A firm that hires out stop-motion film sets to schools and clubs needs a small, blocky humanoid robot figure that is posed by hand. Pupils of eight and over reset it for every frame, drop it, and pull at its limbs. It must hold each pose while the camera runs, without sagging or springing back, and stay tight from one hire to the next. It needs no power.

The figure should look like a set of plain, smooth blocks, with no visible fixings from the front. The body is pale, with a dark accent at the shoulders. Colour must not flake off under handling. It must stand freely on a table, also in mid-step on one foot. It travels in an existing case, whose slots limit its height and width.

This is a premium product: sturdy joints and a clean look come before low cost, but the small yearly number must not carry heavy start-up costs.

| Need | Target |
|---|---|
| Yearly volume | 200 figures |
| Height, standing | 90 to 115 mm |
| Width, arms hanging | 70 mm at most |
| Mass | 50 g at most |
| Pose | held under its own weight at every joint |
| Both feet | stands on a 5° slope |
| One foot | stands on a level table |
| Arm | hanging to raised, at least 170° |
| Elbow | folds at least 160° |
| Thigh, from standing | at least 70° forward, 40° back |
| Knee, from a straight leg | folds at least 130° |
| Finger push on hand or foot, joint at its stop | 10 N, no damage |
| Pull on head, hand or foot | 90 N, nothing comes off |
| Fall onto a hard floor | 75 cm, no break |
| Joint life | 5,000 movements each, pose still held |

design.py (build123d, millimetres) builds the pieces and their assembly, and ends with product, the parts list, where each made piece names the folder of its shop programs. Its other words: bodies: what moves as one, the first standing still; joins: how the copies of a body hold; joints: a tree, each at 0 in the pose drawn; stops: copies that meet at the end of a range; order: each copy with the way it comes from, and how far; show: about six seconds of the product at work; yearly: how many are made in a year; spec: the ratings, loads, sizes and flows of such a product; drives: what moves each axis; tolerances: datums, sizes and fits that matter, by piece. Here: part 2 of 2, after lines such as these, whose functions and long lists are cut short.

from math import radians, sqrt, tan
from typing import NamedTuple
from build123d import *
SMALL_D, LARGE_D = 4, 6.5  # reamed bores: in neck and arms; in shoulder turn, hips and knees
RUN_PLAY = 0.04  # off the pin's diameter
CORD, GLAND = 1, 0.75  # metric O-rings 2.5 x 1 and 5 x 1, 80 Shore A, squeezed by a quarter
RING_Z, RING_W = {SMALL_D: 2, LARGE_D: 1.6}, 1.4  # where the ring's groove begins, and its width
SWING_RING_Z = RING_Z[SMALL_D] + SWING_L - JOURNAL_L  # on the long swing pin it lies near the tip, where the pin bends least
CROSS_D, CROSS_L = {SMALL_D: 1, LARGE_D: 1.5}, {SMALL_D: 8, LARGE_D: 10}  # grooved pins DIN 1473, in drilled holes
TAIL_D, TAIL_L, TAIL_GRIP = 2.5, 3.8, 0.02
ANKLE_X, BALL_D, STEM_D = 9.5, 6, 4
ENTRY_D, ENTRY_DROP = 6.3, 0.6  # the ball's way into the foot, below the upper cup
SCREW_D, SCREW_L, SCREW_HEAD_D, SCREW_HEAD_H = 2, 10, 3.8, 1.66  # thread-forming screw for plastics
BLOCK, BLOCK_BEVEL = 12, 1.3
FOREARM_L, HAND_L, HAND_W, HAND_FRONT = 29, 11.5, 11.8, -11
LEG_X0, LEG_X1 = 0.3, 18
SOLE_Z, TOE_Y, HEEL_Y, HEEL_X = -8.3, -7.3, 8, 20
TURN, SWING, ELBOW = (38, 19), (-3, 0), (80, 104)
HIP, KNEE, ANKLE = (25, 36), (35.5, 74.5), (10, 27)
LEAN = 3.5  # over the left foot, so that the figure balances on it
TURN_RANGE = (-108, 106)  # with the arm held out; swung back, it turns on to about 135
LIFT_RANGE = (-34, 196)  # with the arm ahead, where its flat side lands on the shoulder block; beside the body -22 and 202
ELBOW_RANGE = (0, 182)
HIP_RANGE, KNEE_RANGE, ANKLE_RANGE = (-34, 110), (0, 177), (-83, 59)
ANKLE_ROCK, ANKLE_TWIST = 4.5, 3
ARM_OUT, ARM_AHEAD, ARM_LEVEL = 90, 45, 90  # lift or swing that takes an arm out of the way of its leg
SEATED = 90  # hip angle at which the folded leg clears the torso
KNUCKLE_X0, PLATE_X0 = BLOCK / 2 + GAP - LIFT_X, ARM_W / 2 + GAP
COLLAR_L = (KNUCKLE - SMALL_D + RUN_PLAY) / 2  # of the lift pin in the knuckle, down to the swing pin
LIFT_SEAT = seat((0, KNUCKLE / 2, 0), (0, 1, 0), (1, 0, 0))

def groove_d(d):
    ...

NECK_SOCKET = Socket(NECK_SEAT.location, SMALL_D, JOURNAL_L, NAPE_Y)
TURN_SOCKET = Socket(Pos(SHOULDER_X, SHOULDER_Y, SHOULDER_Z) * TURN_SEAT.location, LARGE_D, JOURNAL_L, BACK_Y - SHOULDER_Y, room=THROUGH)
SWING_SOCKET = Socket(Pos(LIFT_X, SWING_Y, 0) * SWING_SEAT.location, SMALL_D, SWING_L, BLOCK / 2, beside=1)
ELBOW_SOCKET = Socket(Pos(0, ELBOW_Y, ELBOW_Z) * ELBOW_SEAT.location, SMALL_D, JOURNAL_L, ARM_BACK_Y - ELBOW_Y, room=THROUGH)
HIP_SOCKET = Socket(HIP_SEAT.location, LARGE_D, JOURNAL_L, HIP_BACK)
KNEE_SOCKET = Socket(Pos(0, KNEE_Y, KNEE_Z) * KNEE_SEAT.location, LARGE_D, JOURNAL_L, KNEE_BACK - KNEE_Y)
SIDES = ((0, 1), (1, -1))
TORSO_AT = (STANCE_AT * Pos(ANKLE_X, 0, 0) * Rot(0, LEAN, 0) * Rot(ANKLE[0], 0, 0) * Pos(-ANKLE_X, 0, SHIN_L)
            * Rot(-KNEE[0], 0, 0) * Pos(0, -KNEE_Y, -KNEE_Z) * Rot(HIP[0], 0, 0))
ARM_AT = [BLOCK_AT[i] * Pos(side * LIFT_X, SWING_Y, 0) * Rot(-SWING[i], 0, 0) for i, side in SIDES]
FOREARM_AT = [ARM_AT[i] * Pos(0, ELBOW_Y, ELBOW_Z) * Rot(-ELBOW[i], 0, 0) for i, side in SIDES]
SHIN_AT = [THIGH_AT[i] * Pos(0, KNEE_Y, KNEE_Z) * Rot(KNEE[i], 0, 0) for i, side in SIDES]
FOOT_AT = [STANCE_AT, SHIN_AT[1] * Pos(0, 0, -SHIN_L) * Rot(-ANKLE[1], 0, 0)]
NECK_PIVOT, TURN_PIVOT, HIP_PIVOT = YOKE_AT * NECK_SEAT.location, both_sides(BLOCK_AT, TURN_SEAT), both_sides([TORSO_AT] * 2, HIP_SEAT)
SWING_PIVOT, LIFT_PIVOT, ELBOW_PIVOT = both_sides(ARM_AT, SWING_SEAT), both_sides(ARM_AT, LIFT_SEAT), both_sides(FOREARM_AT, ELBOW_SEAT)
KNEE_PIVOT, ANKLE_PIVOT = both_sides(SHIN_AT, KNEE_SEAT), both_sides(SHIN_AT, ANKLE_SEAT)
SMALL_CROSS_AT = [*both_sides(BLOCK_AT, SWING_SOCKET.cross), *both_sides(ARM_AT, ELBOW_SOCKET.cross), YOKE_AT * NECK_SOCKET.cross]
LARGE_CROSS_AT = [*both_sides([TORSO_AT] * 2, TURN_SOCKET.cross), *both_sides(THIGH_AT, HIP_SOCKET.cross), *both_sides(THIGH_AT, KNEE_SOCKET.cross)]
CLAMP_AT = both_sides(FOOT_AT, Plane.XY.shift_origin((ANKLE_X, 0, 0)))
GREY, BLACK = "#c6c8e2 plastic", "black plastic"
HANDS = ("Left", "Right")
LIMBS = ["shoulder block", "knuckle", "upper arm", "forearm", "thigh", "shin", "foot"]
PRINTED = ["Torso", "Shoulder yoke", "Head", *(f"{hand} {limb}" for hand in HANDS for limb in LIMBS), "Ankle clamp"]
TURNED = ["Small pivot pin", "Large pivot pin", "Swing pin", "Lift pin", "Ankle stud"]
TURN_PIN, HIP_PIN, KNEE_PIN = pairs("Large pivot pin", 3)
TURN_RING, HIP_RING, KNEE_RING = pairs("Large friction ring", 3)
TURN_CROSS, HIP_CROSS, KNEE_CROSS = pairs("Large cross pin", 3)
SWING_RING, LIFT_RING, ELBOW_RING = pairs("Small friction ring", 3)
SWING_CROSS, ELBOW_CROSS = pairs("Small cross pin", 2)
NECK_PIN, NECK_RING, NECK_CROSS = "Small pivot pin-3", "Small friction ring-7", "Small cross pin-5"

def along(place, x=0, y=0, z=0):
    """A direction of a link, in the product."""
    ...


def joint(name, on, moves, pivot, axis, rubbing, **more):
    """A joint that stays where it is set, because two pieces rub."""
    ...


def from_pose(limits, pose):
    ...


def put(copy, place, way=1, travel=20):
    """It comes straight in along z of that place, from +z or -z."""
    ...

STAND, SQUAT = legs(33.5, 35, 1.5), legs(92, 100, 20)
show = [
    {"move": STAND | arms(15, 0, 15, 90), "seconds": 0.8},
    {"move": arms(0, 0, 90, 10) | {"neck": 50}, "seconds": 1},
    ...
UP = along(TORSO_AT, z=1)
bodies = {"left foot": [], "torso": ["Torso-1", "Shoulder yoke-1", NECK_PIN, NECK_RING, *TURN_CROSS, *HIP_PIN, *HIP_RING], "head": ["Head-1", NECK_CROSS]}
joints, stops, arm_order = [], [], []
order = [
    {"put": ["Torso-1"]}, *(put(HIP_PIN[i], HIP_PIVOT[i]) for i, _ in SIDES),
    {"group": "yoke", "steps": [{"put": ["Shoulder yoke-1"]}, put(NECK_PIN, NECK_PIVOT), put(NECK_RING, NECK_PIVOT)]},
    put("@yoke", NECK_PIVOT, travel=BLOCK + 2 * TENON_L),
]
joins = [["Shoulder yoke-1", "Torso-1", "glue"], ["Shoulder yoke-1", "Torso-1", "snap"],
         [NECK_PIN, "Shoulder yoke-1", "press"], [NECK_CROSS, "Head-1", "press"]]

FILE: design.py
for i, side in SIDES:
    hand = HANDS[i].lower()
    block, knuckle, arm, forearm, thigh, shin, foot = (f"{HANDS[i]} {limb}-1" for limb in LIMBS)
    swing_pin, lift_pin, elbow_pin, stud, clamp, washer, screw = (
        f"{piece}-{1 + i}" for piece in ("Swing pin", "Lift pin", "Small pivot pin", "Ankle stud", "Ankle clamp", "Ankle spring washer", "Ankle screw"))
    bodies |= {
        f"{hand} shoulder block": [block, TURN_PIN[i], TURN_RING[i], SWING_CROSS[i]],
        f"{hand} knuckle": [knuckle, swing_pin, SWING_RING[i], lift_pin, LIFT_RING[i]],
        f"{hand} upper arm": [arm, ELBOW_CROSS[i]], f"{hand} forearm": [forearm, elbow_pin, ELBOW_RING[i]],
        f"{hand} thigh": [thigh, HIP_CROSS[i], KNEE_CROSS[i]], f"{hand} shin": [shin, stud, KNEE_PIN[i], KNEE_RING[i]],
        f"{hand} foot": [foot, clamp, washer, screw],
    }
    joins += [[*pair, "press"] for pair in (
        (TURN_PIN[i], block), (lift_pin, swing_pin), (lift_pin, knuckle), (elbow_pin, forearm), (HIP_PIN[i], "Torso-1"), (KNEE_PIN[i], shin), (stud, shin),
        (TURN_CROSS[i], "Torso-1"), (SWING_CROSS[i], block), (ELBOW_CROSS[i], arm), (HIP_CROSS[i], thigh), (KNEE_CROSS[i], thigh))]
    forward, flex, clear = along(ARM_AT[i], x=-1), along(TORSO_AT, x=side), {f"{hand} shoulder lift": ARM_OUT}
    hip_links, knee_links, ankle_links = (links[::-side] for links in (
        ("torso", f"{hand} thigh"), (f"{hand} thigh", f"{hand} shin"), (f"{hand} shin", f"{hand} foot")))
    rock = from_pose((-ANKLE_ROCK, ANKLE_ROCK), (-LEAN, 0)[i])
    joints += [
        joint(f"{hand} hip", *hip_links, HIP_PIVOT[i], flex, [HIP_RING[i], thigh], range=from_pose(HIP_RANGE, HIP[i]), after=clear, lifted=True),
        joint(f"{hand} knee", *knee_links, KNEE_PIVOT[i], [-v for v in flex], [KNEE_RING[i], thigh],
              range=from_pose(KNEE_RANGE, KNEE[i]), after=clear | {f"{hand} hip": SEATED - HIP[i]}, lifted=True),
        joint(f"{hand} ankle", *ankle_links, ANKLE_PIVOT[i], flex, [clamp, stud], type="ball",
              range={"turn": from_pose(ANKLE_RANGE, ANKLE[i]), "tilt": [-ANKLE_TWIST, ANKLE_TWIST], "lean": rock}, lifted=True),
    ][::-side]
    joints += [
        joint(f"{hand} shoulder turn", "torso", f"{hand} shoulder block", TURN_PIVOT[i], along(TORSO_AT, z=side), [TURN_RING[i], "Torso-1"],
              range=from_pose(TURN_RANGE, TURN[i]), after=STAND | clear),
        joint(f"{hand} shoulder swing", f"{hand} shoulder block", f"{hand} knuckle", SWING_PIVOT[i], forward, [SWING_RING[i], block],
              after=STAND | {f"{hand} shoulder lift": 15, f"{hand} shoulder turn": -TURN[i]}),
        joint(f"{hand} shoulder lift", f"{hand} knuckle", f"{hand} upper arm", LIFT_PIVOT[i], along(ARM_AT[i], y=-side), [LIFT_RING[i], arm],
              range=LIFT_RANGE, after=STAND | {f"{hand} shoulder swing": ARM_LEVEL - SWING[i], f"{hand} shoulder turn": -TURN[i]}),
        joint(f"{hand} elbow", f"{hand} upper arm", f"{hand} forearm", ELBOW_PIVOT[i], forward, [ELBOW_RING[i], arm],
              range=from_pose(ELBOW_RANGE, ELBOW[i]), after=STAND | {f"{hand} shoulder swing": ARM_AHEAD}),
    ]
    stops += [{"joint": f"{hand} shoulder lift", "at": end, "between": [arm, block]} for end in LIFT_RANGE]
    stops.append({"joint": f"{hand} hip", "at": HIP_RANGE[0] - HIP[i], "between": [thigh, "Torso-1"]})
    # The foot slides on square and raised, so that the ball passes under its cup, and drops onto it.
    square_foot = SHIN_AT[i] * Rot(-ANKLE[i], 0, 0)
    foot_way = {"path": [along(square_foot, z=(BALL_D - ENTRY_D) / 4 + ENTRY_DROP), along(square_foot, x=-side * LEG_X1)]}
    if i == 0:
        foot_way["turn"] = {"at": list(ANKLE_PIVOT[i].position), "axis": [0, 1, 0], "angle": LEAN}
    order += [
        {"group": f"{hand} leg", "steps": [
            {"put": [shin]}, put(stud, ANKLE_PIVOT[i]), put(KNEE_PIN[i], KNEE_PIVOT[i]), put(KNEE_RING[i], KNEE_PIVOT[i]),
            put(thigh, KNEE_PIVOT[i]), put(KNEE_CROSS[i], LARGE_CROSS_AT[4 + i]),
            {"put": [foot], **foot_way}, *(put(copy, CLAMP_AT[i], -1) for copy in (clamp, washer, screw))]},
        put(HIP_RING[i], HIP_PIVOT[i]), put(f"@{hand} leg", HIP_PIVOT[i], travel=2 * LEG_X1), put(HIP_CROSS[i], LARGE_CROSS_AT[2 + i]),
    ]
    # The arm is lowered onto the torso with its shoulder block square, so that it passes the yoke's dome.
    square = {"at": list(TURN_PIVOT[i].position), "axis": UP, "angle": -side * TURN[i]}
    arm_order += [
        {"group": f"{hand} lift pin", "steps": [{"put": [lift_pin]}, put(LIFT_RING[i], LIFT_PIVOT[i], -1)]},
        {"group": f"{hand} hand", "steps": [{"put": [forearm]}, put(elbow_pin, ELBOW_PIVOT[i]), put(ELBOW_RING[i], ELBOW_PIVOT[i])]},
        {"group": f"{hand} shoulder", "steps": [{"put": [block]}, put(TURN_PIN[i], TURN_PIVOT[i]), put(TURN_RING[i], TURN_PIVOT[i])]},
        {"group": f"{hand} arm", "steps": [
            {"put": [knuckle]}, put(swing_pin, SWING_PIVOT[i]), put(SWING_RING[i], SWING_PIVOT[i]),
            put(arm, LIFT_PIVOT[i]), put(f"@{hand} lift pin", LIFT_PIVOT[i]),
            put(f"@{hand} hand", ELBOW_PIVOT[i], -1), put(ELBOW_CROSS[i], SMALL_CROSS_AT[2 + i]),
            put(f"@{hand} shoulder", SWING_PIVOT[i]), put(SWING_CROSS[i], SMALL_CROSS_AT[i])]},
        put(f"@{hand} arm", TURN_PIVOT[i], -1, travel=4 * BLOCK) | {"turn": square}, put(TURN_CROSS[i], LARGE_CROSS_AT[i]),
    ]
joints.append(joint("neck", "torso", "head", NECK_PIVOT, UP, [NECK_RING, "Head-1"], after=STAND))
order += [*arm_order, put("Head-1", NECK_PIVOT), put(NECK_CROSS, SMALL_CROSS_AT[4])]

# A finger's force, where a finger puts it: a pull on the head; on a hand and on the lifted foot, along the limb and along its hinges' axes.
FINGER_N = 10
loads = [{"on": "Head-1", "newtons": FINGER_N, "way": UP}, {"joint": "left shoulder lift", "newtons": FINGER_N}]
for copy, end in (("Left forearm-1", FOREARM_AT[0] * Pos(0, 0, -FOREARM_L)), ("Right foot-1", FOOT_AT[1] * Pos(-ANKLE_X, TOE_Y, SOLE_Z))):
    loads += [{"on": copy, "newtons": FINGER_N, "at": list(end.position), "way": way} for way in (along(end, z=-1), along(end, x=1))]


def bores(side, *places):
    """The reamed bores of a link, each as (place, diameter)."""
    points = [(place * Pos(0, 0, RING_Z[d])).position for place, d in places]
    return {"features": [{"at": [side * at.X, at.Y, at.Z], "d": d, "size": "H8"} for at, (_, d) in zip(points, places)]}


def journal(d, ring_z, *more):
    """A pin's running diameter and the floor of its ring's groove: with the cord's 0.08 they keep the squeeze between 16 and 31 %."""
    return {"features": [{"at": [(d - RUN_PLAY) / 2, 0, ring_z / 2], "size": "h8"},
                         {"at": [groove_d(d) / 2, 0, ring_z + RING_W / 2], "size": "h9"}, *more]}


tolerances = {
    "Torso": {"features": [feature for _, side in SIDES for feature in bores(side, TURN_SOCKET[:2])["features"]]}, "Head": bores(1, NECK_SOCKET[:2]),
    "Small pivot pin": journal(SMALL_D, RING_Z[SMALL_D]), "Large pivot pin": journal(LARGE_D, RING_Z[LARGE_D]),
    "Swing pin": journal(SMALL_D, SWING_RING_Z, {"at": [0, 0, KNUCKLE_X0], "d": TAIL_D, "size": "H7"}),
    "Lift pin": journal(SMALL_D, RING_Z[SMALL_D], {"at": [(TAIL_D + TAIL_GRIP) / 2, 0, -COLLAR_L - TAIL_L / 2], "size": "js7"}),
}
for i, side in SIDES:
    tolerances |= {
        f"{HANDS[i]} shoulder block": bores(side, SWING_SOCKET[:2]), f"{HANDS[i]} thigh": bores(side, HIP_SOCKET[:2], KNEE_SOCKET[:2]),
        f"{HANDS[i]} upper arm": bores(side, (LIFT_SEAT.location, SMALL_D), ELBOW_SOCKET[:2]),
    }

product = {
    "name": "Poseable block robot toy figure",
    "yearly": 200,
    "pieces": {
        **{name: {"folder": name.lower().replace(" ", "_"), "material": "PA12", "finish": BLACK if name == "Shoulder yoke" else GREY}
           for name in PRINTED},
        **{name: {"folder": name.lower().replace(" ", "_"), "material": "aluminium 7075-T6", "finish": "aluminium"} for name in TURNED},
        "Small friction ring": {"bought": f"ORING {groove_d(SMALL_D):g}x{CORD}", "material": "rubber NBR"},
        "Large friction ring": {"bought": f"ORING {groove_d(LARGE_D):g}x{CORD}", "material": "rubber NBR"},
        **{name: {"bought": f"grooved pin {CROSS_D[d]} x {CROSS_L[d]}, stainless, DIN 1473", "material": "stainless steel 303", "finish": "stainless steel"}
           for name, d in (("Small cross pin", SMALL_D), ("Large cross pin", LARGE_D))},
        "Ankle spring washer": {"bought": f"DIN137 M{SCREW_D}"},
        "Ankle screw": {"bought": f"TAPPING {SCREW_D}x{SCREW_L}"},
    },
    "bodies": bodies,
    "joins": joins,
    "drives": [],  # posed by hand
    "joints": joints,
    "stops": stops,
    "order": order,
    "show": show,
    "tolerances": tolerances,
    "spec": {"grams": 47, "use": "toy", "loads": loads},
}
